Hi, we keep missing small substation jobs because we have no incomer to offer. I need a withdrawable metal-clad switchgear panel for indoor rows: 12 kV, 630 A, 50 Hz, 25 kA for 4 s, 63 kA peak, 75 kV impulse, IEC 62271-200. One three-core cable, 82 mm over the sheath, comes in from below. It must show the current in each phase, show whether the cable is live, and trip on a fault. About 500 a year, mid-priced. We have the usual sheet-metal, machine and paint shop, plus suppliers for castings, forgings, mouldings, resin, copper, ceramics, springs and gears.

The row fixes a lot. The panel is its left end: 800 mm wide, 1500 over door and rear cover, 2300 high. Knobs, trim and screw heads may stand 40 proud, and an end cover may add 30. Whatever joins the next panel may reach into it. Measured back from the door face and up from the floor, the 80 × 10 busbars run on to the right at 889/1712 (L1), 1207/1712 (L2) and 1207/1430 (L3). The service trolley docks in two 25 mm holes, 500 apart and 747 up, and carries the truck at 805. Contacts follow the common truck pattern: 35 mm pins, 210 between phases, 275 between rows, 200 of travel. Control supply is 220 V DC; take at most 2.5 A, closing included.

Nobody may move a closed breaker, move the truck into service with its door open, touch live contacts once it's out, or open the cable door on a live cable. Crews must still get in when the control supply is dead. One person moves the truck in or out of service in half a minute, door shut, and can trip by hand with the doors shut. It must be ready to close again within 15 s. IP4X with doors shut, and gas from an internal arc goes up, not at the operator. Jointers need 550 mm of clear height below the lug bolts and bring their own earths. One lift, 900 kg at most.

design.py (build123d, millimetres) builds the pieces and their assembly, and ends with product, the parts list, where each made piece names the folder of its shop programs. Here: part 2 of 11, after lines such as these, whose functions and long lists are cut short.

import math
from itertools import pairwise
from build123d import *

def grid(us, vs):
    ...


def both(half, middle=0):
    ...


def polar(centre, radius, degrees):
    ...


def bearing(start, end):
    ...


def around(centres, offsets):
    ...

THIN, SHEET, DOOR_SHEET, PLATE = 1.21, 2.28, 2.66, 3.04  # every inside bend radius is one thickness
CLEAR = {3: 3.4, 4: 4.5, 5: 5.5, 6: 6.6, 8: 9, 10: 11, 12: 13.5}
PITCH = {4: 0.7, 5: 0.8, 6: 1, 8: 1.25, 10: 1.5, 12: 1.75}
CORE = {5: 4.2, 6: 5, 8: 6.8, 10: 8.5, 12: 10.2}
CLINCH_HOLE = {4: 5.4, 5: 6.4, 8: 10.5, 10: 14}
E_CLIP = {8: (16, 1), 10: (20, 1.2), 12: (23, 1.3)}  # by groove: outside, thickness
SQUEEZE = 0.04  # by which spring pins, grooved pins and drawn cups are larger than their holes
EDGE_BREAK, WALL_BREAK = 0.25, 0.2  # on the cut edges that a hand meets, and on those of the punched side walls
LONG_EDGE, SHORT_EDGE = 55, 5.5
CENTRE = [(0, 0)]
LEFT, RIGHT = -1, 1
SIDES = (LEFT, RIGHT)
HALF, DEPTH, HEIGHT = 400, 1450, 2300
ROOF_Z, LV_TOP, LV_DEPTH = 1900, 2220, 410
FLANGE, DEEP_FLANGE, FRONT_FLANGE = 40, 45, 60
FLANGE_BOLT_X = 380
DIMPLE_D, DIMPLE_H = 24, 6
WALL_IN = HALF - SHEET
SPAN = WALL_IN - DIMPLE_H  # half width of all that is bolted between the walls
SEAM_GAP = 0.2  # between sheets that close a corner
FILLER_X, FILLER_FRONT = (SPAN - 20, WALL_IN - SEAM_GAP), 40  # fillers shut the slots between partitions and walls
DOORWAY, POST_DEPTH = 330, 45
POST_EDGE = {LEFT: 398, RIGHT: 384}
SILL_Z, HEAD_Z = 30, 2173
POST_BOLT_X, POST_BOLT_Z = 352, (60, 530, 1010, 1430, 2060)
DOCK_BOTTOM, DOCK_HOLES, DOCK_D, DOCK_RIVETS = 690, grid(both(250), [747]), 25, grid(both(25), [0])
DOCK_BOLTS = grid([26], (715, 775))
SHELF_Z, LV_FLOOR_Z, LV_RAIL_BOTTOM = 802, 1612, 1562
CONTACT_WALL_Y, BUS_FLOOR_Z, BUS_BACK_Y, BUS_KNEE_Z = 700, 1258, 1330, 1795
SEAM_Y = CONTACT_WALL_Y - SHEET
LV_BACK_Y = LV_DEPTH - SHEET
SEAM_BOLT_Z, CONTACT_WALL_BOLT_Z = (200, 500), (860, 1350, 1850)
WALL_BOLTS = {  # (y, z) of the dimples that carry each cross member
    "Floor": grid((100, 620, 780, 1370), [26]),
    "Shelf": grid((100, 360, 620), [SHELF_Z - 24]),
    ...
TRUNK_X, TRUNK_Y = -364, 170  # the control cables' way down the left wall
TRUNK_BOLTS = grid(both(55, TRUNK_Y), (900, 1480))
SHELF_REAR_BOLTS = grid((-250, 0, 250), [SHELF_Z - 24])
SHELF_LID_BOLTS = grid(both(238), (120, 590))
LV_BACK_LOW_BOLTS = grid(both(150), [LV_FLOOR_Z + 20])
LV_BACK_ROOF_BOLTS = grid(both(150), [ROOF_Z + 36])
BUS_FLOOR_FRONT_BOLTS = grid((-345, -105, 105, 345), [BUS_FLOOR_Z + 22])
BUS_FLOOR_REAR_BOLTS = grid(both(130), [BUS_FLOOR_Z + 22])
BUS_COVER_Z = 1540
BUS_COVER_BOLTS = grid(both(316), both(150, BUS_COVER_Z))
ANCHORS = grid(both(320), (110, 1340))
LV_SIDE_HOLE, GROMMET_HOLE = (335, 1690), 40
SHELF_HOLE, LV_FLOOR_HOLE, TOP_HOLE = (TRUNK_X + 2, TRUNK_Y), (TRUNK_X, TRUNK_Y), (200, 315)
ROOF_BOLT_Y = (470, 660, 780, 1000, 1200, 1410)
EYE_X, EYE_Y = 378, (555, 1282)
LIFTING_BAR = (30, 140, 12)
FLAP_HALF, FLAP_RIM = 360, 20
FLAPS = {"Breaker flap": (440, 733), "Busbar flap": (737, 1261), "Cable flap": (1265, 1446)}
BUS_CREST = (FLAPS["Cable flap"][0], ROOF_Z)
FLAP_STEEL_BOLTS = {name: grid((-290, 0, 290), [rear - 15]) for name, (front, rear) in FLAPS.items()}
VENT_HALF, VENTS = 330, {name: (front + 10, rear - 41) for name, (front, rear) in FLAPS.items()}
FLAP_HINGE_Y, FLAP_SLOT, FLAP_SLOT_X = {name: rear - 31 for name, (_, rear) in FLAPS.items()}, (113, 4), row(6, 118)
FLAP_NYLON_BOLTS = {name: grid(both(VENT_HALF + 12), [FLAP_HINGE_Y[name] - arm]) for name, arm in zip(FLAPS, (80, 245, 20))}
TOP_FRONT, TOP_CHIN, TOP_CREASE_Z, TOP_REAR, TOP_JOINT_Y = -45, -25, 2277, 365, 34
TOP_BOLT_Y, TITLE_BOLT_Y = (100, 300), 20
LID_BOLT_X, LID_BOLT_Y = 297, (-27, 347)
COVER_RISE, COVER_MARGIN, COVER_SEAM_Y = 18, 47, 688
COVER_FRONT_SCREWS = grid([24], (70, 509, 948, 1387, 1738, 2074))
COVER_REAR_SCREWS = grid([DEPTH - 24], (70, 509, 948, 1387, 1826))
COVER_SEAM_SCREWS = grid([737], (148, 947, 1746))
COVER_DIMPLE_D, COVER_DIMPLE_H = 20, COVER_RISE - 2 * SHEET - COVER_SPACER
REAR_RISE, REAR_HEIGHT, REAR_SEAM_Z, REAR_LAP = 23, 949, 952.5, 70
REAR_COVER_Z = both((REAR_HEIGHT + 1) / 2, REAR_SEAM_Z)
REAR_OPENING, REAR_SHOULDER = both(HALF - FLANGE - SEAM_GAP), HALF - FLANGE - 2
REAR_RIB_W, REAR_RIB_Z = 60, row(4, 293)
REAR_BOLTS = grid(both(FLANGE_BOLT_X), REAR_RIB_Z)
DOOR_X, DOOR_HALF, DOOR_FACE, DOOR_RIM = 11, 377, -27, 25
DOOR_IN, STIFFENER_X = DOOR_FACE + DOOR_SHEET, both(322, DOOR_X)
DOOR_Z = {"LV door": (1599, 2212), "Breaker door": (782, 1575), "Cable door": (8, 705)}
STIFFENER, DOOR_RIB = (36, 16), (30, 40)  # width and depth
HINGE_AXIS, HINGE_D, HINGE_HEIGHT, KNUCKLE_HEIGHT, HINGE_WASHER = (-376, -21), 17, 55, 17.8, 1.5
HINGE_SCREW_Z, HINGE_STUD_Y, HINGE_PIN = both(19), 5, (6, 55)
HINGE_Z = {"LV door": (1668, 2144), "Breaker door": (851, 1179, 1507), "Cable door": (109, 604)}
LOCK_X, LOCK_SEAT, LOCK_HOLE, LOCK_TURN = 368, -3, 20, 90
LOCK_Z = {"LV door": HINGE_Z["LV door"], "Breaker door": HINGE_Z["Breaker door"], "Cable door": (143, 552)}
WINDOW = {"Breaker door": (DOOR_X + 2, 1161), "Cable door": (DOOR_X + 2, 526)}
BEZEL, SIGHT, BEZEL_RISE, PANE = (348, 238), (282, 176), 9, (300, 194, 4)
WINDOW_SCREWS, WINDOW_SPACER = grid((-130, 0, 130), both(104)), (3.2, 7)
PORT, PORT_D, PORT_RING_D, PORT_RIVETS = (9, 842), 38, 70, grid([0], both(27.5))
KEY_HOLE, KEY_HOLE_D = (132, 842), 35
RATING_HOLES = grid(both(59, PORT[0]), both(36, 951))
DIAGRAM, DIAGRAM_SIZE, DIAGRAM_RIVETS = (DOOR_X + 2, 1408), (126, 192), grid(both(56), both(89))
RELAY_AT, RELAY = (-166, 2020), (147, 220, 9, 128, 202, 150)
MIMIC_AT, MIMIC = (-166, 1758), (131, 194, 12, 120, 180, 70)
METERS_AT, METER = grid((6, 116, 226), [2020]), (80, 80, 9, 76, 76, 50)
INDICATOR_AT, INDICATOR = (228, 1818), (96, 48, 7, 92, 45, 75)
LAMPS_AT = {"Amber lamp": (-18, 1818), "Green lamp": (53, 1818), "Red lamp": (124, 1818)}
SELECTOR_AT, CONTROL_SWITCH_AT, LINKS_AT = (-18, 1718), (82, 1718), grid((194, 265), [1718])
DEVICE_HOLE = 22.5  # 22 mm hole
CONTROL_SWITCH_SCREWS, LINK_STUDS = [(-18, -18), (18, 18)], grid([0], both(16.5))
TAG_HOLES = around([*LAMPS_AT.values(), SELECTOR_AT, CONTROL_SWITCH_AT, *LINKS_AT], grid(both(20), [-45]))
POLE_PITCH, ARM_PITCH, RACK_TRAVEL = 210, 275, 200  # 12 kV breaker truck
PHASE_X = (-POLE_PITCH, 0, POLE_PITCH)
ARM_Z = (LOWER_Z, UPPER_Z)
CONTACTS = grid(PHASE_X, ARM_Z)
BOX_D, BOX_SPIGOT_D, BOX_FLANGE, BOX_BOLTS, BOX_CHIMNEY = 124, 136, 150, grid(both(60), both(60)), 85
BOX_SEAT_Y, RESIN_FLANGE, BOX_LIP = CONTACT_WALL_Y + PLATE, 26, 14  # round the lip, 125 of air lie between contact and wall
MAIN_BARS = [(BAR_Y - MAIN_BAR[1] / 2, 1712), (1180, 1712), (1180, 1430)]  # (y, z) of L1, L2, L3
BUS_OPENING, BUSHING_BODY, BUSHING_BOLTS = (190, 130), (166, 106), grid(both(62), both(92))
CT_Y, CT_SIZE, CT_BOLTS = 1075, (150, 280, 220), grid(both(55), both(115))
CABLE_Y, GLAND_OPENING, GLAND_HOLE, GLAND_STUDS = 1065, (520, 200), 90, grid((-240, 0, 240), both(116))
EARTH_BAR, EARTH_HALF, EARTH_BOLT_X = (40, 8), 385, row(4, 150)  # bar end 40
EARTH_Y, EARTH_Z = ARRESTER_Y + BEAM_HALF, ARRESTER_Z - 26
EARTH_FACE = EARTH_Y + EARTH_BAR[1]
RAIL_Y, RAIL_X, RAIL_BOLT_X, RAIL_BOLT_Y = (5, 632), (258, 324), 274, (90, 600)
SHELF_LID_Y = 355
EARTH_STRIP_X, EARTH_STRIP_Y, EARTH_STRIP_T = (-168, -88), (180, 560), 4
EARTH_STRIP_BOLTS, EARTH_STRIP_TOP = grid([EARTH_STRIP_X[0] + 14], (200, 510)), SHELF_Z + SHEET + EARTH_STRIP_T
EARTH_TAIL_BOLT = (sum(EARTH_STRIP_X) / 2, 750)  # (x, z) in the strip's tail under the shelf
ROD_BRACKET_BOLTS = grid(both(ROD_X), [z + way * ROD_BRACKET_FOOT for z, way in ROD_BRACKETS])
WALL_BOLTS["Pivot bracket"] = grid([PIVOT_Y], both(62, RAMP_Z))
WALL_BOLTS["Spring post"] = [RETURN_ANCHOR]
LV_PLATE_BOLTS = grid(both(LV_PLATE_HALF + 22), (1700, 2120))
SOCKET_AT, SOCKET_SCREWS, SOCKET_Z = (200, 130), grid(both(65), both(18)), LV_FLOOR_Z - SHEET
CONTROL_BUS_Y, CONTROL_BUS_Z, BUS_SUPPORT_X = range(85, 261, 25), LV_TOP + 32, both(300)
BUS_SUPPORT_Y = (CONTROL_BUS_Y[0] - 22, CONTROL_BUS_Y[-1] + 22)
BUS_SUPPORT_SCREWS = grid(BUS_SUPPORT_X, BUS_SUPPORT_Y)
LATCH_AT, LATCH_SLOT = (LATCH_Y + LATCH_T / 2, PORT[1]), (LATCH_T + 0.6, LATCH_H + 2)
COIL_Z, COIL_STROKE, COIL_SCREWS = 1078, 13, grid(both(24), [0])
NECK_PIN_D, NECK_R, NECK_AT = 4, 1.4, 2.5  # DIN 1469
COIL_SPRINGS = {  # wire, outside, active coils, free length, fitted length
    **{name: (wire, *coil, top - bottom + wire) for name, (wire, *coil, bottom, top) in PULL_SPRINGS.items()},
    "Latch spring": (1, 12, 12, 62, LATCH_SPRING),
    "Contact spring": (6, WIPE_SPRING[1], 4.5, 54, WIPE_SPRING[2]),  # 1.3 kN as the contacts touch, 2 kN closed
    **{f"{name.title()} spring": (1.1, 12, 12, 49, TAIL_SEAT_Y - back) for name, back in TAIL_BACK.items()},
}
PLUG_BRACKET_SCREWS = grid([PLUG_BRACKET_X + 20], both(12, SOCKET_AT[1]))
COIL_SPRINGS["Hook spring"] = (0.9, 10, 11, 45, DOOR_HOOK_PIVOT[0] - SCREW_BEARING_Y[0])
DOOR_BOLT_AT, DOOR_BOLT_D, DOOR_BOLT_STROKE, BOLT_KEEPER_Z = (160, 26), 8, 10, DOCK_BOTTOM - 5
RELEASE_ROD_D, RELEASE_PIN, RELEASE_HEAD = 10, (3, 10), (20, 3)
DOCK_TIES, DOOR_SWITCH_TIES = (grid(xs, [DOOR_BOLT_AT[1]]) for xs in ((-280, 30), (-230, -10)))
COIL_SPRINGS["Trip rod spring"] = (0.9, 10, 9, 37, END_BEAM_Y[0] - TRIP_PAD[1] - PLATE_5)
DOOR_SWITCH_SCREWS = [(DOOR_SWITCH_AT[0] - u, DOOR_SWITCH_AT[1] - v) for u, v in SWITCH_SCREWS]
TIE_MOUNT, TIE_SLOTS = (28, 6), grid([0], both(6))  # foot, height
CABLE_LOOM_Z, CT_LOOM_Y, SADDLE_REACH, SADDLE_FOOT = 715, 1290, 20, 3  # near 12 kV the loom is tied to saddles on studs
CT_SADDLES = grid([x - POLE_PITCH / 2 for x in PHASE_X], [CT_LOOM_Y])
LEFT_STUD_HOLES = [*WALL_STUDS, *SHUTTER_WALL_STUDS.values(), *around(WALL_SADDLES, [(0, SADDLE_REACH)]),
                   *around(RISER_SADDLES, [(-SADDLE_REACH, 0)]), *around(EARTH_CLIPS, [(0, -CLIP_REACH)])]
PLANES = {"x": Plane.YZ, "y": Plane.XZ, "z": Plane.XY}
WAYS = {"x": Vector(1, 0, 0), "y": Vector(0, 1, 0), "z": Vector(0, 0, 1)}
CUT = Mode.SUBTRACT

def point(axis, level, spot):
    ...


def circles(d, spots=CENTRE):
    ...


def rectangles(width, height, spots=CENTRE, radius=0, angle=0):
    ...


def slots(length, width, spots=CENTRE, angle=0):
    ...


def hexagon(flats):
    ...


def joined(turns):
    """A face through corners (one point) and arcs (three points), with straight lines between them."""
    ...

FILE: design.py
def outline(corners):
    """A polygon of corners (u, v) or (u, v, radius)."""
    turns = []
    for k, corner in enumerate(corners):
        here = Vector(corner[:2])
        if len(corner) == 2:
            turns.append([here])
            continue
        back, ahead = ((Vector(corners[i % len(corners)][:2]) - here).normalized() for i in (k - 1, k + 1))
        half = math.acos(back.dot(ahead)) / 2
        reach, crown = corner[2] / math.tan(half), corner[2] / math.sin(half) - corner[2]
        turns.append([here + back * reach, here + (back + ahead).normalized() * crown, here + ahead * reach])
    return joined(turns)


def blended(radius, *sketches):
    """Sketches united, with the inside corners between them rounded for the cutter."""
    corners = [Vector(corner) for sketch in sketches for corner in sketch.vertices()]
    with BuildSketch(mode=Mode.PRIVATE) as whole:
        add(sketches)
        fillet([corner for corner in whole.vertices() if all((Vector(corner) - old).length > 1e-4 for old in corners)], radius)
    return whole.sketch


def lever(*lobes):
    """The outline wrapped round circles (u, v, radius), which are listed anticlockwise."""
    normals = [math.degrees(math.atan2(b[1] - a[1], b[0] - a[0]) - math.acos((a[2] - b[2]) / math.dist(a[:2], b[:2])))
               for a, b in pairwise([*lobes, lobes[0]])]
    return joined([[polar(lobe, lobe[2], normals[k - 1] + (normals[k] - normals[k - 1]) % 360 * share) for share in (0, 0.5, 1)]
                   for k, lobe in enumerate(lobes)])


# ---------------------------------------------------------------- Features, used inside BuildPart
def prism(axis, start, end, sketch, mode=Mode.ADD):
    placed = Pos(WAYS[axis] * min(start, end)) * (PLANES[axis] * sketch)
    extrude(placed, amount=abs(end - start), dir=WAYS[axis], mode=mode)


def block(xs, ys, zs, mode=Mode.ADD):
    with Locations((sum(xs) / 2, sum(ys) / 2, sum(zs) / 2)):
        Box(*(abs(b - a) for a, b in (xs, ys, zs)), mode=mode)


def bosses(axis, start, end, d, spots=CENTRE):
    prism(axis, start, end, circles(d, spots))


def holes(axis, start, end, d, spots=CENTRE):
    prism(axis, start, end, circles(d, spots), CUT)


def tapped(axis, face, depth, d, spots=CENTRE):
    """A blind thread of this signed depth, with two pitches of core hole under it."""
    holes(axis, face, face + depth, d, spots)
    holes(axis, face, face + depth + math.copysign(2 * PITCH[d], depth), CORE[d], spots)


def stud_profile(d, seat, tip, relief=False):
    """The profile of a threaded end, from the axis at its chamfered tip to its shoulder."""
    pitch, way = PITCH[d], math.copysign(1, tip - seat)
    root, neck = d / 2 - 0.7 * pitch, seat + way * 2 * pitch
    return [(0, tip), (root, tip), (d / 2, tip - way * 0.7 * pitch), *([(d / 2, neck), (root, neck), (root, seat)] if relief else [(d / 2, seat)])]


def pierce(axis, level, d, spots=CENTRE):
    """Holes through the sheet that has a face at this level."""
    holes(axis, level - PLATE - 1, level + PLATE + 1, d, spots)


def window(axis, level, sketch):
    prism(axis, level - PLATE - 1, level + PLATE + 1, sketch, CUT)


def turned(axis, profile, spots=CENTRE, mode=Mode.ADD):
    """Revolves a profile of (radius, place along the axis) about the axis through each spot."""
    section = outline(profile)
    for spot in spots:
        origin, radial = point(axis, 0, spot), PLANES[axis].x_dir
        revolve(Plane(origin, radial, radial.cross(WAYS[axis])) * section, Axis(origin, WAYS[axis]), mode=mode)


def taper(axis, sections, mode=Mode.ADD):
    """A ruled loft through (level, sketch) sections."""
    loft([(Pos(WAYS[axis] * level) * (PLANES[axis] * sketch)).face() for level, sketch in sections], ruled=True, mode=mode)


def fold(axis, start, end, path, t, radii=1):
    """A strip bent along a path, which follows the face that is outside in the first bend; the inside radius is so many thicknesses."""
    points = [Vector(p) for p in path]
    runs = [(b - a).normalized() for a, b in pairwise(points)]
    hand = math.copysign(1, runs[0].cross(runs[1]).Z)
    normals = [Vector(-run.Y, run.X) * hand for run in runs]
    near, far = [path[0]], [tuple(points[0] + normals[0] * t)[:2]]
    for here, (a, b) in zip(points[1:], pairwise(normals)):
        outside = a.cross(b).Z * hand > 0
        there = here + (a + b) * (t / (1 + a.dot(b)))
        near.append((here.X, here.Y, (radii + outside) * t))
        far.append((there.X, there.Y, (radii + 1 - outside) * t))
    prism(axis, start, end, outline([*near, path[-1], tuple(points[-1] + normals[-1] * t)[:2], *far[::-1]]))


def flange(face, edge, span, leg, t):
    """A square flange. face: (axis, level) of the sheet's outside; edge: (axis, level, side) of the flange's outside;
    leg: its signed outside length."""
    (face_axis, level), (edge_axis, rim, side) = face, edge
    path = [(rim - side * (2 * t + 1), level), (rim, level), (rim, level + leg)]
    (along,) = set("xyz") - {face_axis, edge_axis}
    fold(along, *span, path if edge_axis < face_axis else [p[::-1] for p in path], t)


def pan(axis, level, way, us, vs, legs, t):
    """A sheet with its outside at this level and flanges toward way; legs at low u, high u, low v, high v (0: none)."""
    u_axis, v_axis = sorted(set("xyz") - {axis})
    edges = [(u_axis, us[0], -1), (u_axis, us[1], 1), (v_axis, vs[0], -1), (v_axis, vs[1], 1)]
    u0, u1, v0, v1 = (rim - side * 2 * t * bool(leg) for (_, rim, side), leg in zip(edges, legs))
    prism(axis, level, level + way * t, outline([(u0, v0), (u1, v0), (u1, v1), (u0, v1)]))
    for edge, leg in zip(edges, legs):
        if leg:
            flange((axis, level), edge, (v0, v1) if edge[0] == u_axis else (u0, u1), way * leg, t)


def dimples(outside, way, d, depth, spots):
    """Embossed seats for M8 heads in a sheet square to x, sunk toward way."""
    for level, mode in ((outside + way * SHEET, Mode.ADD), (outside, CUT)):
        with Locations(*[Plane(point("x", level, spot), z_dir=(way, 0, 0)).location for spot in spots]):
            Cone(d / 2 + depth, d / 2, depth, align=(Align.CENTER, Align.CENTER, Align.MIN), mode=mode)
    pierce("x", outside + way * depth, CLEAR[8], spots)


def square_edges():
    """The edges at which two faces meet square, each with the normal of one of them."""
    normals = {edge: [] for edge in edges() if edge.length > SHORT_EDGE}
    for side in faces():
        for edge in normals.keys() & set(side.edges()):
            normals[edge].append(side.normal_at(edge @ 0.5))
    return {edge: sides[0] for edge, sides in normals.items() if abs(sides[0].dot(sides[-1])) < 0.1}


def break_edges(size, through=LONG_EDGE, holes_too=False):
    """Chamfers both sides of the cut edges: through on the long ones, and stopped on the short ones, which end at bends.
    With no size they stay square, as they are cut."""
    if not size:
        return
    chamfer([edge for edge in square_edges() if edge.length > through or (holes_too and edge.is_closed)], size)
    face = size * math.sqrt(2)
    stopped = [Plane(edge @ 0.5, x_dir=normal, z_dir=edge % 0.5) * Box(face, face, edge.length - 4 * size, rotation=(0, 0, 45), mode=Mode.PRIVATE)
               for edge, normal in square_edges().items() if edge.geom_type == GeomType.LINE]
    if stopped:
        add(stopped, mode=CUT)


def wall_nut_holes(member):
    for x in both(SPAN):
        pierce("x", x, CLINCH_HOLE[8], WALL_BOLTS[member])


def handed(side):
    """What is drawn for the right becomes the left piece."""
    if side == LEFT:
        mirror(about=Plane.YZ, mode=Mode.REPLACE)


# ---------------------------------------------------------------- Standard parts
def make_bolt(d, length):
    flats, head = {6: (10, 4), 8: (13, 5.3), 10: (16, 6.4), 12: (18, 7.5)}[d]
    with BuildPart() as part:
        prism("z", 0, head, hexagon(flats))
        bosses("z", -length, 0, d)
    return part.part


def make_cap_screw(d, length):
    head, key = {4: (7, 3), 5: (8.5, 4), 6: (10, 5), 8: (13, 6), 10: (16, 8), 12: (18, 10)}[d]
    with BuildPart() as part:
        bosses("z", 0, d, head)
        bosses("z", -length, 0, d)
        prism("z", 0.45 * d, d, hexagon(key), CUT)
    return part.part


def make_pan_screw(d, length, head, height):
    with BuildPart() as part:
        turned("z", [(0, -length), (d / 2, -length), (d / 2, 0), (head / 2, 0), (head / 2, height, height / 2), (0, height)])
        for angle in (0, 90):
            prism("z", height / 2, height, rectangles(head / 2, d / 5, angle=angle), CUT)
    return part.part


def make_nut(d, flats, height):
    with BuildPart() as part:
        prism("z", 0, height, hexagon(flats))
        holes("z", 0, height, d)
    return part.part


def make_lock_nut(d, flats, height, crown):
    with BuildPart() as part:
        prism("z", 0, height, hexagon(flats))
        bosses("z", height, crown, flats - 1)
        holes("z", 0, crown, d)
    return part.part


def make_clinch_nut(d, body, height, shank):
    with BuildPart() as part:
        bosses("z", 0, height, body)
        bosses("z", -shank, 0, CLINCH_HOLE[d])
        holes("z", -shank, height, d)
    return part.part


def make_clinch_stud(d, length):
    with BuildPart() as part:
        bosses("z", 0, length, d)
        chamfer(part.edges().sort_by(Axis.Z)[-1], d / 10)
    return part.part


def make_ring(bore, outside, height):
    """Washers, spacers, bearing rings, and the room of a coil spring or bellows."""
    with BuildPart() as part:
        bosses("z", 0, height, outside)
        holes("z", 0, height, bore)
    return part.part


def make_thin_bearing(bore, outside, width):
    """A drawn cup of needles, or a wrapped bush."""
    return make_ring(bore + 0.04, outside + SQUEEZE, width)


def make_coil_spring(name):
    wire, outside, _, _, fitted = COIL_SPRINGS[name]
    return make_ring(outside - 2 * wire, outside, fitted)


def make_pull_spring(name):
    """The room of the coils, with a hook at each end."""
    wire, outside, _, _, fitted = COIL_SPRINGS[name]
    radius = (outside - wire) / 2
    coils = both(fitted / 2 - 1.6 * radius, fitted / 2)
    with BuildPart() as part:
        bosses("z", *coils, outside)
        holes("z", *coils, outside - 2 * wire)
        with Locations(*[Location((0, 0, z), (90, 0, 0)) for z in (radius, fitted - radius)]):
            Torus(radius, wire / 2)
        block(both(outside), both(outside), (0, fitted), Mode.INTERSECT)  # the hooks end at the middle of their wire
    return part.part


def make_pin(d, length, over=SQUEEZE):
    """A spring pin, grooved pin or dowel, drawn plain."""
    with BuildPart() as part:
        bosses("z", 0, length, d + over)
        chamfer(part.edges().filter_by(GeomType.CIRCLE), d / 10)
    return part.part


def make_neck_pin(length):
    """A grooved pin whose neck, near z = 0, takes a spring's hook."""
    near, far = both(1, NECK_AT)
    with BuildPart() as part:
        add(make_pin(NECK_PIN_D, length))
        turned("z", [(NECK_R, near), (NECK_PIN_D, near), (NECK_PIN_D, far), (NECK_R, far)], mode=CUT)
    return part.part


def make_rivet(d, grip):
    rim, crown = 0.875 * d, 0.6 * d
    radius = (rim ** 2 + crown ** 2) / (2 * crown)
    dome = [(0, crown), polar((0, crown - radius), radius, 55), (rim, 0)]
    with BuildPart() as part:
        revolve(Plane.XZ * joined([dome, [(d / 2, 0)], [(d / 2, -grip)], [(r, -grip - z) for r, z in dome[::-1]]]), Axis.Z)
    return part.part


def make_e_clip(groove):
    outside, thickness = E_CLIP[groove]
    with BuildPart() as part:
        bosses("z", 0, thickness, outside)
        holes("z", 0, thickness, groove)
        block((0, outside), both(0.43 * groove), (0, thickness), CUT)
    return part.part


def make_eye_bolt():
    with BuildPart() as part:
        turned("z", [(0, -20), (6, -20), (6, 0), (14, 0), (14, 4), (8, 10), (0, 10)])
        with Locations(Location((0, 0, 26), (0, 90, 0))):
            Torus(17.5, 4.5)
    return part.part


def make_grommet(grip, hole=GROMMET_HOLE):
    r = hole / 2
    lip = 1.15 * r
    with BuildPart() as part:
        turned("z", [(r - 3, 2), (lip, 2), (lip, 0), (r, 0), (r, -grip), (lip, -grip), (lip, -grip - 2), (r - 3, -grip - 2)])
    return part.part


def make_push_in_grommet(grip, hole):
    """For thick plate: a barb takes the place of the second lip."""
    r = hole / 2
    with BuildPart() as part:
        turned("z", [(r - 3, 2), (r + 2, 2), (r + 2, 0), (r, 0), (r, -grip), (r + 0.8, -grip), (r - 0.8, -grip - 2), (r - 3, -grip - 2)])
    return part.part


# ---------------------------------------------------------------- Shell
def make_front_wall(side, deburr=WALL_BREAK):
    bend, top = 2 * SHEET, LV_TOP - SHEET
    front = DOOR_SHEET + bend
    with BuildPart() as part:
        prism("x", WALL_IN, HALF, outline([(front, 0), (SEAM_Y - bend, 0), (SEAM_Y - bend, ROOF_Z - bend),
                                           (LV_DEPTH - bend, ROOF_Z - bend), (LV_DEPTH - bend, top - bend), (front, top - bend)]))
        flange(("x", HALF), ("y", DOOR_SHEET, -1), (6, top - bend), -FRONT_FLANGE, SHEET)
        flange(("x", HALF), ("y", SEAM_Y, 1), (DEEP_FLANGE + 5, ROOF_Z - bend), -FLANGE, SHEET)
        flange(("x", HALF), ("y", LV_DEPTH, 1), (ROOF_Z + 3, top - bend), -16, SHEET)
        flange(("x", HALF), ("z", ROOF_Z, 1), (LV_DEPTH + 20, SEAM_Y - bend), -FLANGE, SHEET)
        flange(("x", HALF), ("z", top, 1), (front, LV_DEPTH - bend), -FLANGE, SHEET)
        seats = [spot for spots in WALL_BOLTS.values() for spot in spots if spot[0] < SEAM_Y]
        dimples(HALF, -1, DIMPLE_D, DIMPLE_H, seats + (TRUNK_BOLTS if side == LEFT else []))
        pierce("x", HALF, CLINCH_HOLE[8], COVER_FRONT_SCREWS)  # on the right these couple the next panel
        pierce("x", HALF, GROMMET_HOLE + 10 * (side == LEFT), [LV_SIDE_HOLE])  # the left one clears a neighbour's grommet
        pierce("y", DOOR_SHEET, CLINCH_HOLE[8], grid([POST_BOLT_X], POST_BOLT_Z))
        pierce("y", SEAM_Y, CLEAR[8], grid([FLANGE_BOLT_X], SEAM_BOLT_Z + CONTACT_WALL_BOLT_Z))
        pierce("z", top, CLINCH_HOLE[8], grid([FLANGE_BOLT_X], (TITLE_BOLT_Y, *TOP_BOLT_Y)))
        pierce("z", ROOF_Z, CLINCH_HOLE[8], grid([FLANGE_BOLT_X], ROOF_BOLT_Y[:2]))
        pierce("z", ROOF_Z, CLEAR[12], [(EYE_X, EYE_Y[0])])
        if side == LEFT:
            pierce("x", HALF, 6, [spot for spot in LEFT_STUD_HOLES if spot[0] < SEAM_Y])
        door_fitting_holes(side)
        break_edges(deburr, holes_too=True)
        handed(side)
    return part.part


def door_fitting_holes(side):
    """Hinge screws on the left and lock slots on the right go through post and wall flange alike."""
    if side == LEFT:
        pierce("y", DOOR_SHEET, CLEAR[5], around(grid([-HINGE_AXIS[0]], sum(HINGE_Z.values(), ())), grid([0], HINGE_SCREW_Z)))
    else:
        window("y", DOOR_SHEET, rectangles(10, LOCK_HOLE + 2, grid([LOCK_X], sum(LOCK_Z.values(), ())), 1))


def make_rear_wall(side, deburr=WALL_BREAK):
    with BuildPart() as part:
        pan("x", HALF, -1, (SEAM_Y + 2 * SHEET, DEPTH), (0, ROOF_Z), (0, FLANGE, 0, FLANGE), SHEET)
        flange(("x", HALF), ("y", SEAM_Y, -1), (DEEP_FLANGE + 5, ROOF_Z - 2 * SHEET), -FLANGE, SHEET)
        flats = (HALF - FLANGE, HALF - 2 * SHEET)  # top and rear flange meet in a closed corner
        block(flats, (DEPTH - SHEET, DEPTH), (ROOF_Z - 2 * SHEET, ROOF_Z))
        block(flats, (DEPTH - 2 * SHEET, DEPTH - SHEET - SEAM_GAP), (ROOF_Z - SHEET, ROOF_Z))
        dimples(HALF, -1, DIMPLE_D, DIMPLE_H, [spot for spots in WALL_BOLTS.values() for spot in spots if spot[0] > SEAM_Y])
        window("x", HALF, slots(*BUS_OPENING, MAIN_BARS, 90))
        (front_y, top_z), (rear_y, _), (_, low_z) = MAIN_BARS  # one opening, so that no steel rings a single phase
        block((WALL_IN, HALF), (front_y, rear_y), both(30, top_z), CUT)
        block((WALL_IN, HALF), both(30, rear_y), (low_z, top_z), CUT)
        pierce("x", HALF, 20 if side == LEFT else CLEAR[8], around(MAIN_BARS, BUSHING_BOLTS))  # a neighbour's bolt heads pass the left wall
        if side == LEFT:
            pierce("x", HALF, 6, [spot for spot in LEFT_STUD_HOLES if spot[0] > SEAM_Y])
        window("x", HALF, rectangles(EARTH_BAR[1] + 2, EARTH_BAR[0] + 2, [(EARTH_FACE + EARTH_BAR[1] / 2, EARTH_Z)], 1))
        pierce("x", HALF, CLINCH_HOLE[8], COVER_REAR_SCREWS + COVER_SEAM_SCREWS)
        pierce("y", SEAM_Y, CLINCH_HOLE[8], grid([FLANGE_BOLT_X], SEAM_BOLT_Z))
        pierce("y", SEAM_Y, CLEAR[8], grid([FLANGE_BOLT_X], CONTACT_WALL_BOLT_Z))
        pierce("y", DEPTH, CLINCH_HOLE[8], [spot for spot in around(grid([0], REAR_COVER_Z), REAR_BOLTS) if spot[0] > 0])
        pierce("z", ROOF_Z, CLINCH_HOLE[8], grid([FLANGE_BOLT_X], ROOF_BOLT_Y[2:]))
        pierce("z", ROOF_Z, CLEAR[12], [(EYE_X, EYE_Y[1])])
        break_edges(deburr, holes_too=True)
        handed(side)
    return part.part


def make_floor(deburr=EDGE_BREAK):
    with BuildPart() as part:
        pan("z", 0, 1, both(SPAN), (20, DEPTH - 2 * SHEET), (DEEP_FLANGE, DEEP_FLANGE, 0, 0), SHEET)
        fold("x", *both(POST_EDGE[LEFT]), [(16, 0), (0, 0), (0, SILL_Z)], SHEET)
        block(both(SPAN - 3 * SHEET), (16, 20), (0, SHEET))
        flange(("z", 0), ("y", DEPTH, 1), REAR_OPENING, DEEP_FLANGE, SHEET)
        block(both(HALF), (DEPTH - 10, DEPTH - 2 * SHEET), (28, DEEP_FLANGE), CUT)  # the walls' lowest nuts pass here
        wall_nut_holes("Floor")
        window("z", 0, rectangles(*GLAND_OPENING, [(0, CABLE_Y)], 10))
        pierce("z", 0, 6, around([(0, CABLE_Y)], GLAND_STUDS))
        pierce("z", 0, 14, ANCHORS)
        break_edges(deburr)
    return part.part


def make_post(side, deburr=EDGE_BREAK):
    with BuildPart() as part:
        fold("z", SILL_Z + 1, HEAD_Z - 1, [(DOORWAY, POST_DEPTH), (DOORWAY, 0), (POST_EDGE[side], 0)], DOOR_SHEET)
        pierce("y", 0, CLEAR[8], grid([POST_BOLT_X], POST_BOLT_Z))
        pierce("x", DOORWAY, CLINCH_HOLE[8], DOCK_BOLTS)
        window("x", DOORWAY, rectangles(*LATCH_SLOT, [LATCH_AT]))
        door_fitting_holes(side)
        break_edges(deburr)
        handed(side)
    return part.part


def make_docking_rail(deburr=EDGE_BREAK):
    with BuildPart() as part:
        pan("y", 0, 1, both(DOORWAY), (DOCK_BOTTOM, SHELF_Z - PLATE), [POST_DEPTH] * 4, DOOR_SHEET)
        pierce("y", 0, DOCK_D, DOCK_HOLES)
        pierce("y", 0, 8.2, around(DOCK_HOLES, DOCK_RIVETS))
        for x in both(DOORWAY):
            pierce("x", x, CLEAR[8], DOCK_BOLTS)
        pierce("z", DOCK_BOTTOM, DOOR_BOLT_D + 1, [DOOR_BOLT_AT])  # the cable door's bolt, its screws and ties
        pierce("z", SHELF_Z - PLATE, RELEASE_ROD_D + 1, [DOOR_BOLT_AT])
        pierce("z", DOCK_BOTTOM, CLEAR[5], around([DOOR_BOLT_AT], COIL_SCREWS))
        pierce("z", DOCK_BOTTOM, CLINCH_HOLE[5], DOOR_SWITCH_SCREWS)
        window("z", DOCK_BOTTOM, slots(10, 4, around(DOCK_TIES + DOOR_SWITCH_TIES, TIE_SLOTS)))
        break_edges(deburr, through=SHORT_EDGE)
    return part.part


def make_dock_plate():
    with BuildPart() as part:
        prism("y", 0, SHEET, rectangles(84, 40, radius=4))
        pierce("y", 0, 8.2, DOCK_RIVETS)
    return part.part


def corner_ears(top, t):
    """They close the corners behind the posts."""
    inner, outer, root, front, rear = DOORWAY + DOOR_SHEET + 1, WALL_IN - 1, SPAN - 3 * t, DOOR_SHEET + SHEET + 1, POST_DEPTH + 1
    ear = [(inner, rear), (inner, front), (outer, front, 3), (outer, rear - 3), (root, rear - 3), (root, rear)]
    for side in SIDES:
        prism("z", top - t, top, outline([(side * x, *rest) for x, *rest in ear]))


def make_shelf():
    zs, rear = (SHELF_Z - PLATE, SHELF_Z), CONTACT_WALL_Y - 2 * PLATE
    with BuildPart() as part:
        pan("z", SHELF_Z, -1, both(SPAN), (POST_DEPTH + 1, rear), (DEEP_FLANGE, DEEP_FLANGE, 0, 0), PLATE)
        block(both(DOORWAY - 1), (RAIL_Y[0], POST_DEPTH + 1), zs)
        corner_ears(SHELF_Z, PLATE)
        flange(("z", SHELF_Z), ("y", CONTACT_WALL_Y, 1), both(HALF - FLANGE - 2), -DEEP_FLANGE, PLATE)
        wall_nut_holes("Shelf")
        window("z", SHELF_Z, rectangles(440, 520, [(0, SHELF_LID_Y)], 10))
        pierce("z", SHELF_Z, CLINCH_HOLE[8], SHELF_LID_BOLTS + grid(both(RAIL_BOLT_X), RAIL_BOLT_Y))
        pierce("z", SHELF_Z, GROMMET_HOLE, [SHELF_HOLE])
        pierce("z", SHELF_Z, RELEASE_ROD_D + 0.5, [DOOR_BOLT_AT])
        pierce("y", CONTACT_WALL_Y, CLINCH_HOLE[8], SHELF_REAR_BOLTS)
    return part.part

def make_shelf_lid():
    with BuildPart() as part:
        prism("z", SHELF_Z, SHELF_Z + SHEET, rectangles(504, 570, [(0, SHELF_LID_Y)], 5))
        pierce("z", SHELF_Z, CLEAR[8], SHELF_LID_BOLTS)
        pierce("z", SHELF_Z, CLINCH_HOLE[8], EARTH_STRIP_BOLTS)
        window("z", SHELF_Z, rectangles(EARTH_STRIP_X[1] - EARTH_STRIP_X[0] + 2, 13, [(EARTH_TAIL_BOLT[0], EARTH_STRIP_Y[1] - 5.5)], 1))
    return part.part


def make_contact_wall():
    with BuildPart() as part:
        block(both(WALL_IN - 3), (CONTACT_WALL_Y, BOX_SEAT_Y), (SHELF_Z - DEEP_FLANGE, ROOF_Z - 2 * PLATE))
        flange(("y", CONTACT_WALL_Y), ("z", ROOF_Z, 1), both(HALF - FLANGE - 2), FLANGE, PLATE)
        pierce("y", CONTACT_WALL_Y, BOX_SPIGOT_D + 2, CONTACTS)
        window("y", CONTACT_WALL_Y, rectangles(2 * POLE_PITCH, 4, grid([0], ARM_Z)))  # slits against eddy currents
        pierce("y", CONTACT_WALL_Y, CLEAR[8], around(CONTACTS, BOX_BOLTS) + SHELF_REAR_BOLTS + BUS_FLOOR_FRONT_BOLTS)
        pierce("y", CONTACT_WALL_Y, CLINCH_HOLE[8], grid(both(FLANGE_BOLT_X), CONTACT_WALL_BOLT_Z) + ROD_BRACKET_BOLTS)
        pierce("z", ROOF_Z, CLINCH_HOLE[8], FLAP_STEEL_BOLTS["Breaker flap"])
    return part.part


def make_busbar_floor():
    with BuildPart() as part:
        pan("z", BUS_FLOOR_Z, 1, both(SPAN), (BOX_SEAT_Y, BUS_BACK_Y - SHEET), [FLANGE] * 4, PLATE)
        wall_nut_holes("Busbar floor")
        pierce("y", BOX_SEAT_Y, CLINCH_HOLE[8], BUS_FLOOR_FRONT_BOLTS)
        pierce("y", BUS_BACK_Y - SHEET, CLINCH_HOLE[8], BUS_FLOOR_REAR_BOLTS)
        pierce("z", BUS_FLOOR_Z, CLEAR[10], around(grid(PHASE_X, [CT_Y]), CT_BOLTS))
        pierce("z", BUS_FLOOR_Z, 6, around(CT_SADDLES, [(0, -SADDLE_REACH)]))
    return part.part


def partition_path(bottom, behind=0):
    """Up the busbar partition's rear face, or so far behind it, to where the lifting bars fill the corners."""
    slope = bearing((BUS_BACK_Y, BUS_KNEE_Z), BUS_CREST)
    knee = (BUS_BACK_Y + behind, BUS_KNEE_Z + behind * math.tan(math.radians(slope - 90) / 2))
    rise = ROOF_Z - SHEET - LIFTING_BAR[2] - 6.5 - knee[1]
    return [(knee[0], bottom), knee, polar(knee, rise / math.sin(math.radians(slope)), slope)]


def make_busbar_partition():
    knee = BUS_KNEE_Z
    with BuildPart() as part:
        fold("x", *both(HALF - FLANGE - 2), [(BUS_BACK_Y, BUS_FLOOR_Z), (BUS_BACK_Y, knee), BUS_CREST, (BUS_CREST[0] - FLANGE, ROOF_Z)], SHEET)
        block(both(SPAN - 2 * SHEET), (BUS_BACK_Y - SHEET, BUS_BACK_Y), (BUS_FLOOR_Z, knee - 5))
        fold("x", *both(SPAN - 2 * SHEET), partition_path(knee - 10), SHEET)
        for side in SIDES:
            flange(("y", BUS_BACK_Y), ("x", side * SPAN, side), (BUS_FLOOR_Z + FLANGE + 2, knee - 5), -FLANGE, SHEET)
        wall_nut_holes("Busbar partition")
        window("y", BUS_BACK_Y, rectangles(590, 400, [(0, BUS_COVER_Z)], 10))
        pierce("y", BUS_BACK_Y, CLINCH_HOLE[8], BUS_COVER_BOLTS)
        pierce("y", BUS_BACK_Y, CLEAR[8], BUS_FLOOR_REAR_BOLTS)
        pierce("z", ROOF_Z, CLINCH_HOLE[8], FLAP_STEEL_BOLTS["Busbar flap"])
    return part.part


def make_busbar_cover():
    with BuildPart() as part:
        prism("y", BUS_BACK_Y, BUS_BACK_Y + SHEET, rectangles(664, 450, [(0, BUS_COVER_Z)], 5))
        pierce("y", BUS_BACK_Y, CLEAR[8], BUS_COVER_BOLTS)
    return part.part


def make_lv_floor():
    rear = LV_DEPTH - 2 * SHEET
    with BuildPart() as part:
        pan("z", LV_FLOOR_Z, -1, both(SPAN), (POST_DEPTH + 1, rear), (FLANGE, FLANGE, 0, 0), SHEET)
        fold("x", *both(DOORWAY - 1), [(POST_DEPTH + 2, LV_FLOOR_Z), (0, LV_FLOOR_Z), (0, LV_RAIL_BOTTOM)], SHEET)
        corner_ears(LV_FLOOR_Z, SHEET)
        flange(("z", LV_FLOOR_Z - SHEET), ("y", LV_DEPTH, 1), both(SPAN - 2 * SHEET), FLANGE, SHEET)
        wall_nut_holes("LV floor")
        pierce("y", LV_DEPTH, CLINCH_HOLE[8], LV_BACK_LOW_BOLTS)
        pierce("z", LV_FLOOR_Z, GROMMET_HOLE, [LV_FLOOR_HOLE])
        window("z", LV_FLOOR_Z, rectangles(100, 40, [SOCKET_AT], 5))
        pierce("z", LV_FLOOR_Z, CLEAR[5], around([SOCKET_AT], SOCKET_SCREWS) + PLUG_BRACKET_SCREWS)
    return part.part


def make_lv_back():
    with BuildPart() as part:
        pan("y", LV_BACK_Y, -1, both(SPAN), (LV_FLOOR_Z + SHEET, LV_TOP - 3 * SHEET), (DEEP_FLANGE, DEEP_FLANGE, 0, 0), SHEET)
        wall_nut_holes("LV back")
        pierce("y", LV_BACK_Y, CLEAR[8], LV_BACK_LOW_BOLTS + LV_BACK_ROOF_BOLTS)
        pierce("y", LV_BACK_Y, CLINCH_HOLE[8], LV_PLATE_BOLTS)
    return part.part


def make_shelf_filler():
    """Fillers are drawn for the right side, and are turned over for the left."""
    with BuildPart() as part:
        block(FILLER_X, (FILLER_FRONT, SEAM_Y - SHEET - SEAM_GAP), both(SHEET / 2))
        fillet(part.edges().filter_by(Axis.Z).group_by(Axis.Y)[-1], SHEET)
        pierce("z", 0, GROMMET_HOLE + 7, [(-SHELF_HOLE[0], SHELF_HOLE[1])])
    return part.part


def make_lv_floor_filler():
    bend = 2 * SHEET
    with BuildPart() as part:
        block(FILLER_X, (FILLER_FRONT, LV_DEPTH), both(SHEET / 2))
        block((0, SPAN - bend + SEAM_GAP), (LV_DEPTH - bend, LV_DEPTH), both(SHEET), CUT)
        pierce("z", 0, GROMMET_HOLE + 7, [(-LV_FLOOR_HOLE[0], LV_FLOOR_HOLE[1])])
    return part.part


def make_lv_back_filler():
    with BuildPart() as part:
        block(FILLER_X, both(SHEET / 2), (LV_FLOOR_Z + SHEET + SEAM_GAP, ROOF_Z - SEAM_GAP))
        block((0, SPAN - 2 * SHEET + SEAM_GAP), both(SHEET), (LV_FLOOR_Z, LV_FLOOR_Z - SHEET + FLANGE + SEAM_GAP), CUT)
    return part.part


def make_busbar_floor_filler():
    with BuildPart() as part:
        block(FILLER_X, (BOX_SEAT_Y + SEAM_GAP, BUS_BACK_Y - SEAM_GAP), both(SHEET / 2))
    return part.part


def make_busbar_partition_filler():
    with BuildPart() as part:
        fold("x", *both((FILLER_X[1] - FILLER_X[0]) / 2), partition_path(BUS_FLOOR_Z - SHEET, SHEET), SHEET, radii=2)
    return part.part


def make_lv_roof(deburr=EDGE_BREAK):
    with BuildPart() as part:
        pan("z", LV_TOP, -1, both(POST_EDGE[LEFT]), (0, LV_DEPTH + SHEET), (0, 0, LV_TOP - HEAD_Z, 20), SHEET)
        pierce("z", LV_TOP, CLEAR[8], grid(both(FLANGE_BOLT_X), (TITLE_BOLT_Y, *TOP_BOLT_Y)))
        pierce("z", LV_TOP, GROMMET_HOLE, [TOP_HOLE])
        pierce("z", LV_TOP, CLINCH_HOLE[5], BUS_SUPPORT_SCREWS)
        break_edges(deburr)
    return part.part


def make_roof(deburr=EDGE_BREAK):
    top = ROOF_Z + SHEET
    with BuildPart() as part:
        block(both(HALF), (LV_BACK_Y + 2 * SHEET, DEPTH - 2 * SHEET), (ROOF_Z, top))
        flange(("z", top), ("y", DEPTH, 1), REAR_OPENING, -FLANGE, SHEET)
        flange(("z", ROOF_Z), ("y", LV_BACK_Y, -1), both(HALF - 17), 52, SHEET)
        for front, rear in VENTS.values():
            window("z", top, rectangles(2 * VENT_HALF, rear - front, [(0, (front + rear) / 2)], 10))
        pierce("z", top, CLEAR[8], grid(both(FLANGE_BOLT_X), ROOF_BOLT_Y) + FLAP_STEEL_BOLTS["Breaker flap"] + FLAP_STEEL_BOLTS["Busbar flap"])
        pierce("z", top, CLINCH_HOLE[8], FLAP_STEEL_BOLTS["Cable flap"])
        pierce("z", top, CLINCH_HOLE[4], sum(FLAP_NYLON_BOLTS.values(), []))
        pierce("z", top, CLEAR[12], grid(both(EYE_X), EYE_Y))
        pierce("y", LV_BACK_Y, CLINCH_HOLE[8], LV_BACK_ROOF_BOLTS)
        break_edges(deburr)
    return part.part


def make_lifting_bar():
    """The eye bolt's nut; it spreads the load along the wall's top flange."""
    width, length, thickness = LIFTING_BAR
    with BuildPart() as part:
        block(both(width / 2), both(length / 2), (-thickness, 0))
        holes("z", -thickness, 0, 12)
    return part.part


def make_flap(name, deburr=EDGE_BREAK):
    """An arc snaps the two M4 nylon screws (0.53 kN each), and the flap bends up along its row of slots:
    at 5 kPa over the cables and the breaker, and at 3.5 over the busbar."""
    (front, rear), seat = FLAPS[name], ROOF_Z + SHEET
    with BuildPart() as part:
        pan("z", seat, 1, both(FLAP_HALF), (front, rear - 36), (FLAP_RIM, FLAP_RIM, FLAP_RIM, 0), SHEET)
        block(both(FLAP_HALF - 2 * SHEET), (rear - 36, rear), (seat, seat + SHEET))
        window("z", seat, slots(*FLAP_SLOT, grid(FLAP_SLOT_X, [FLAP_HINGE_Y[name]])))
        pierce("z", seat, CLEAR[8], FLAP_STEEL_BOLTS[name])
        pierce("z", seat, CLEAR[4], FLAP_NYLON_BOLTS[name])
        break_edges(deburr)
    return part.part


def make_wire_trunk():
    (front, rear), crown = both(35, TRUNK_Y), TRUNK_X + 25
    with BuildPart() as part:
        fold("z", SHELF_Z + SHEET + SEAM_GAP, LV_FLOOR_Z - FLANGE - 1,
             [(-SPAN, front - 35), (-SPAN, front), (crown, front), (crown, rear), (-SPAN, rear), (-SPAN, rear + 35)], SHEET)
        pierce("x", -SPAN, CLINCH_HOLE[8], TRUNK_BOLTS)
    return part.part


# ---------------------------------------------------------------- Top box and covers
def make_top_box(deburr=EDGE_BREAK):
    """This panel ends the row on the left, where the box is shut; the others have the buses' slot in both walls."""
    top, bend = HEIGHT - SHEET, 2 * SHEET
    with BuildPart() as part:
        pan("z", LV_TOP, 1, both(HALF), (TOP_JOINT_Y, TOP_REAR - bend), (top - LV_TOP, top - LV_TOP, 0, 0), SHEET)
        fold("x", *both(HALF - bend), [(TOP_REAR - 10, LV_TOP), (TOP_REAR, LV_TOP), (TOP_REAR, top), (TOP_REAR - 32, top)], SHEET)
        cheek = outline([(TOP_JOINT_Y, top), (TOP_FRONT, top), (TOP_FRONT, TOP_CREASE_Z), (TOP_CHIN, LV_TOP + 0.5),
                         (TOP_JOINT_Y - 2, LV_TOP + 0.5), (TOP_JOINT_Y - 2, LV_TOP + 5), (TOP_JOINT_Y, LV_TOP + 5)])
        for side in SIDES:
            prism("x", side * WALL_IN, side * HALF, cheek)
        window("x", HALF, slots(CONTROL_BUS_Y[-1] - CONTROL_BUS_Y[0] + 26, 26, [(sum(BUS_SUPPORT_Y) / 2, CONTROL_BUS_Z)]))  # the buses' way in
        pierce("z", LV_TOP, CLEAR[8], grid(both(FLANGE_BOLT_X), TOP_BOLT_Y))
        pierce("z", LV_TOP, GROMMET_HOLE, [TOP_HOLE])
        pierce("z", LV_TOP, CLEAR[5], BUS_SUPPORT_SCREWS)
        pierce("z", top, CLINCH_HOLE[8], grid(both(LID_BOLT_X), LID_BOLT_Y[1:]))
        break_edges(deburr)
    return part.part


def make_title_strip(deburr=EDGE_BREAK):
    top = HEIGHT - SHEET
    with BuildPart() as part:
        fold("x", *both(WALL_IN - 0.3),
             [(TOP_FRONT + 32, top), (TOP_FRONT, top), (TOP_FRONT, TOP_CREASE_Z), (TOP_CHIN, LV_TOP), (TOP_JOINT_Y - 1, LV_TOP)], SHEET)
        pierce("z", LV_TOP, CLEAR[8], grid(both(FLANGE_BOLT_X), [TITLE_BOLT_Y]))
        pierce("z", top, CLINCH_HOLE[8], grid(both(LID_BOLT_X), LID_BOLT_Y[:1]))
        break_edges(deburr)
    return part.part


def make_top_lid(deburr=EDGE_BREAK):
    with BuildPart() as part:
        block(both(HALF), (TOP_FRONT + 5, TOP_REAR), (HEIGHT - SHEET, HEIGHT))
        pierce("z", HEIGHT, CLEAR[8], grid(both(LID_BOLT_X), LID_BOLT_Y))
        break_edges(deburr)
    return part.part


def make_front_end_cover(deburr=EDGE_BREAK):
    face, bend, step = -HALF - COVER_RISE, 2 * SHEET, ROOF_Z + SHEET
    seam = COVER_SEAM_Y - 1
    with BuildPart() as part:
        fold("z", 0, LV_TOP, [(face, 0), (-HALF, 0), (-HALF, COVER_MARGIN), (face + SHEET, COVER_MARGIN), (face + SHEET, COVER_MARGIN + 8)], SHEET)
        prism("x", face, face + SHEET, outline([(COVER_MARGIN + 5, 0), (seam, 0), (seam, step - bend), (LV_DEPTH - bend, step - bend),
                                                (LV_DEPTH - bend, LV_TOP - bend), (COVER_MARGIN + 5, LV_TOP - bend)]))
        flange(("x", face), ("z", LV_TOP, 1), (COVER_MARGIN + 14, LV_DEPTH - bend), COVER_RISE - 0.5, SHEET)
        flange(("x", face), ("y", LV_DEPTH, 1), (step + 6, LV_TOP - bend), COVER_RISE - 0.5, SHEET)
        flange(("x", face), ("z", step, 1), (LV_DEPTH + 20, seam), COVER_RISE - 0.5, SHEET)
        pierce("x", -HALF, CLEAR[8], COVER_FRONT_SCREWS)
        break_edges(deburr)
    return part.part


def make_lap_strip():
    """It carries the front cover's edge, and reaches under the rear cover to that one's screws."""
    under, seam = SHEET - HALF - COVER_RISE, COVER_SEAM_Y - 1
    with BuildPart() as part:
        fold("z", 0, ROOF_Z - 5, [(under, seam - 25), (under, seam), (-HALF - SHEET, seam), (-HALF - SHEET, seam + 70)], SHEET)
        pierce("x", -HALF, CLEAR[8], COVER_SEAM_SCREWS)
    return part.part


def make_rear_end_cover(deburr=EDGE_BREAK):
    face, top, margin = -HALF - COVER_RISE, ROOF_Z + SHEET, DEPTH - COVER_MARGIN
    rim = COVER_RISE - SHEET - 0.5
    with BuildPart() as part:
        pan("x", face, 1, (COVER_SEAM_Y + 1, margin - 13), (0, top), (rim, 0, 0, rim), SHEET)
        block((face, face + SHEET), (margin - 13, margin - 5), (0, top - 2 * SHEET))
        fold("z", 0, top, [(face, DEPTH), (-HALF, DEPTH), (-HALF, margin), (face + SHEET, margin), (face + SHEET, margin - 8)], SHEET)
        dimples(face, 1, COVER_DIMPLE_D, COVER_DIMPLE_H, COVER_SEAM_SCREWS)
        pierce("x", -HALF, CLEAR[8], COVER_REAR_SCREWS)
        break_edges(deburr)
    return part.part


def make_rear_cover(deburr=EDGE_BREAK):
    edge, shoulder, crown = HALF - 2, REAR_SHOULDER, REAR_RISE - SHEET
    with BuildPart() as part:
        fold("z", *both(REAR_HEIGHT / 2 - SHEET - SEAM_GAP),
             [(-edge, 0), (-shoulder, 0), (-shoulder, crown), (shoulder, crown), (shoulder, 0), (edge, 0)], SHEET)
        for end in (-1, 1):
            rim = end * REAR_HEIGHT / 2
            block(both(edge), (crown - SHEET, REAR_RISE), (rim - end * 2 * SHEET, rim), CUT)
            flange(("y", REAR_RISE), ("z", rim, end), both(shoulder - SHEET), 0.5 - REAR_RISE, SHEET)
            block(both(shoulder + SHEET), (0.5, crown - SHEET), (rim - end * SHEET, rim))
        pierce("y", 0, CLEAR[8], REAR_BOLTS)
        break_edges(deburr)
    return part.part


def make_rear_cover_rib():
    """With the cover it forms a box from bolt to bolt. The outer ribs lie on the flanges of floor and roof, and on the lap strip."""
    (low, high), crown = both(REAR_RIB_W / 2), REAR_RISE - SHEET
    with BuildPart() as part:
        fold("x", *both(REAR_SHOULDER - SEAM_GAP), [(crown, low), (0, low), (0, high), (crown, high)], SHEET)
        fillet(part.edges().filter_by(Axis.Z).group_by(Axis.Y)[-1], SHEET)
    return part.part


def make_rear_lap_strip():
    """It shuts the seam between the rear covers from inside."""
    with BuildPart() as part:
        block(REAR_OPENING, (DEPTH - SHEET, DEPTH), both(REAR_LAP / 2, REAR_SEAM_Z))
    return part.part


# ---------------------------------------------------------------- Doors
def door_pan(name):
    """The pan with closed corners, and the holes for its hinges and locks."""
    (left, right), (bottom, top) = both(DOOR_HALF, DOOR_X), DOOR_Z[name]
    rim = (DOOR_FACE + 2 * DOOR_SHEET, DOOR_FACE + DOOR_RIM)
    pan("y", DOOR_FACE, 1, (left, right), (bottom, top), [DOOR_RIM] * 4, DOOR_SHEET)
    for xs in ((left, left + DOOR_SHEET), (right - DOOR_SHEET, right)):
        block(xs, rim, (bottom, top))
    for zs in ((bottom, bottom + DOOR_SHEET), (top - DOOR_SHEET, top)):
        block(both(DOOR_HALF - DOOR_SHEET - 0.4, DOOR_X), rim, zs)
    pierce("x", left, CLEAR[6], grid([HINGE_AXIS[1] + HINGE_STUD_Y], HINGE_Z[name]))
    pierce("y", DOOR_FACE, LOCK_HOLE, grid([LOCK_X], LOCK_Z[name]))
    if name in WINDOW:
        window("y", DOOR_FACE, rectangles(*SIGHT, [WINDOW[name]], 2))
        pierce("y", DOOR_FACE, CLEAR[3], around([WINDOW[name]], WINDOW_SCREWS))


def make_lv_door(deburr=EDGE_BREAK):
    with BuildPart() as part:
        door_pan("LV door")
        for sizes, spots in ((RELAY, [RELAY_AT]), (MIMIC, [MIMIC_AT]), (METER, METERS_AT), (INDICATOR, [INDICATOR_AT])):
            window("y", DOOR_FACE, rectangles(*sizes[3:5], spots))
        pierce("y", DOOR_FACE, DEVICE_HOLE, [*LAMPS_AT.values(), SELECTOR_AT])
        pierce("y", DOOR_FACE, 10, [CONTROL_SWITCH_AT])
        pierce("y", DOOR_FACE, CLEAR[4], around([CONTROL_SWITCH_AT], CONTROL_SWITCH_SCREWS))
        pierce("y", DOOR_FACE, CLEAR[8], around(LINKS_AT, LINK_STUDS))
        pierce("y", DOOR_FACE, 4, TAG_HOLES)
        break_edges(deburr, through=SHORT_EDGE)
    return part.part


def make_breaker_door(deburr=EDGE_BREAK):
    with BuildPart() as part:
        door_pan("Breaker door")
        pierce("y", DOOR_FACE, PORT_D, [PORT])
        pierce("y", DOOR_FACE, KEY_HOLE_D, [KEY_HOLE])
        pierce("y", DOOR_FACE, 4.1, RATING_HOLES + around([PORT], PORT_RIVETS) + around([DIAGRAM], DIAGRAM_RIVETS))
        break_edges(deburr, through=SHORT_EDGE)
    return part.part


def make_cable_door(deburr=EDGE_BREAK):
    with BuildPart() as part:
        door_pan("Cable door")
        break_edges(deburr, through=SHORT_EDGE)
    return part.part


def make_hinge_base():
    seat, gap = -HINGE_AXIS[1], KNUCKLE_HEIGHT / 2 + HINGE_WASHER
    with BuildPart() as part:
        bosses("z", *both(HINGE_HEIGHT / 2), HINGE_D)
        block(both(HINGE_D / 2), (0, seat), both(HINGE_HEIGHT / 2))
        block(both(HINGE_D), (-HINGE_D, HINGE_D / 2 + 1), (-gap, gap + 0.1), CUT)
        holes("z", *both(HINGE_HEIGHT / 2), HINGE_PIN[0])
        holes("y", seat - 11, seat, 5, grid([0], HINGE_SCREW_Z))
    return part.part


def make_hinge_knuckle():
    reach = DOOR_X - DOOR_HALF - HINGE_AXIS[0]
    with BuildPart() as part:
        bosses("z", *both(KNUCKLE_HEIGHT / 2), HINGE_D)
        block((0, reach), (-1, HINGE_D / 2), both(KNUCKLE_HEIGHT / 2))
        bosses("x", reach, reach + 10, 6, [(HINGE_STUD_Y, 0)])
        holes("z", *both(KNUCKLE_HEIGHT / 2), HINGE_PIN[0] + 0.1)
    return part.part


def make_lock_collar():
    """Pushed into the door from the front; its sleeve bears on the post."""
    post, r = -DOOR_FACE, LOCK_HOLE / 2
    with BuildPart() as part:
        turned("y", [(6.5, post), (r, post), (r, 0), (15, 0), (15, -2), (12, -4.5), (8, -4.5), (8, LOCK_SEAT), (4.05, LOCK_SEAT), (4.05, 18), (6.5, 18)])
    return part.part


def make_lock_bolt():
    crown, grip = LOCK_SEAT - 8, DOOR_SHEET + SHEET - DOOR_FACE
    with BuildPart() as part:
        turned("y", [(0, crown), (6.5, crown, 1), (6.5, LOCK_SEAT), (4, LOCK_SEAT), (4, 18.1), (6, 18.1), (6, 20), (4, 20), (4, grip), (0, grip)])
        prism("y", crown, crown + 5, hexagon(6), CUT)
        prism("y", grip, grip + 5, slots(LOCK_HOLE - 1, 8))  # T-head behind the post
    return part.part


def make_door_stiffener(name):
    bottom, top = DOOR_Z[name]
    (left, right), crown = both(STIFFENER[0] / 2), DOOR_IN + STIFFENER[1]
    with BuildPart() as part:
        fold("z", bottom + 15, top - 15, [(left, crown), (left, DOOR_IN), (right, DOOR_IN), (right, crown)], SHEET)
    return part.part


def make_door_rib():
    """It carries an arc's pressure across the door, to the stiffeners beside hinges and locks."""
    (low, high), crown, (left, right) = both(DOOR_RIB[0] / 2), DOOR_IN + DOOR_RIB[1], STIFFENER_X
    with BuildPart() as part:
        fold("x", left + STIFFENER[0] / 2, right - STIFFENER[0] / 2, [(crown, low), (DOOR_IN, low), (DOOR_IN, high), (crown, high)], SHEET)
    return part.part


def bezel_outside(mode=Mode.ADD):
    (width, height), rim = BEZEL, rectangles(*BEZEL, radius=6)
    taper("y", [(0, rim), (-2, rim), (-5, rectangles(width - 0.4, height - 0.4, radius=5.8)),
                (-BEZEL_RISE, rectangles(width - 22, height - 22, radius=2))], mode)


def bezel_sight(mode):
    width, height = SIGHT
    taper("y", [(-BEZEL_RISE, rectangles(width + 2, height + 2, radius=2)), (0, rectangles(width, height, radius=1))], mode)
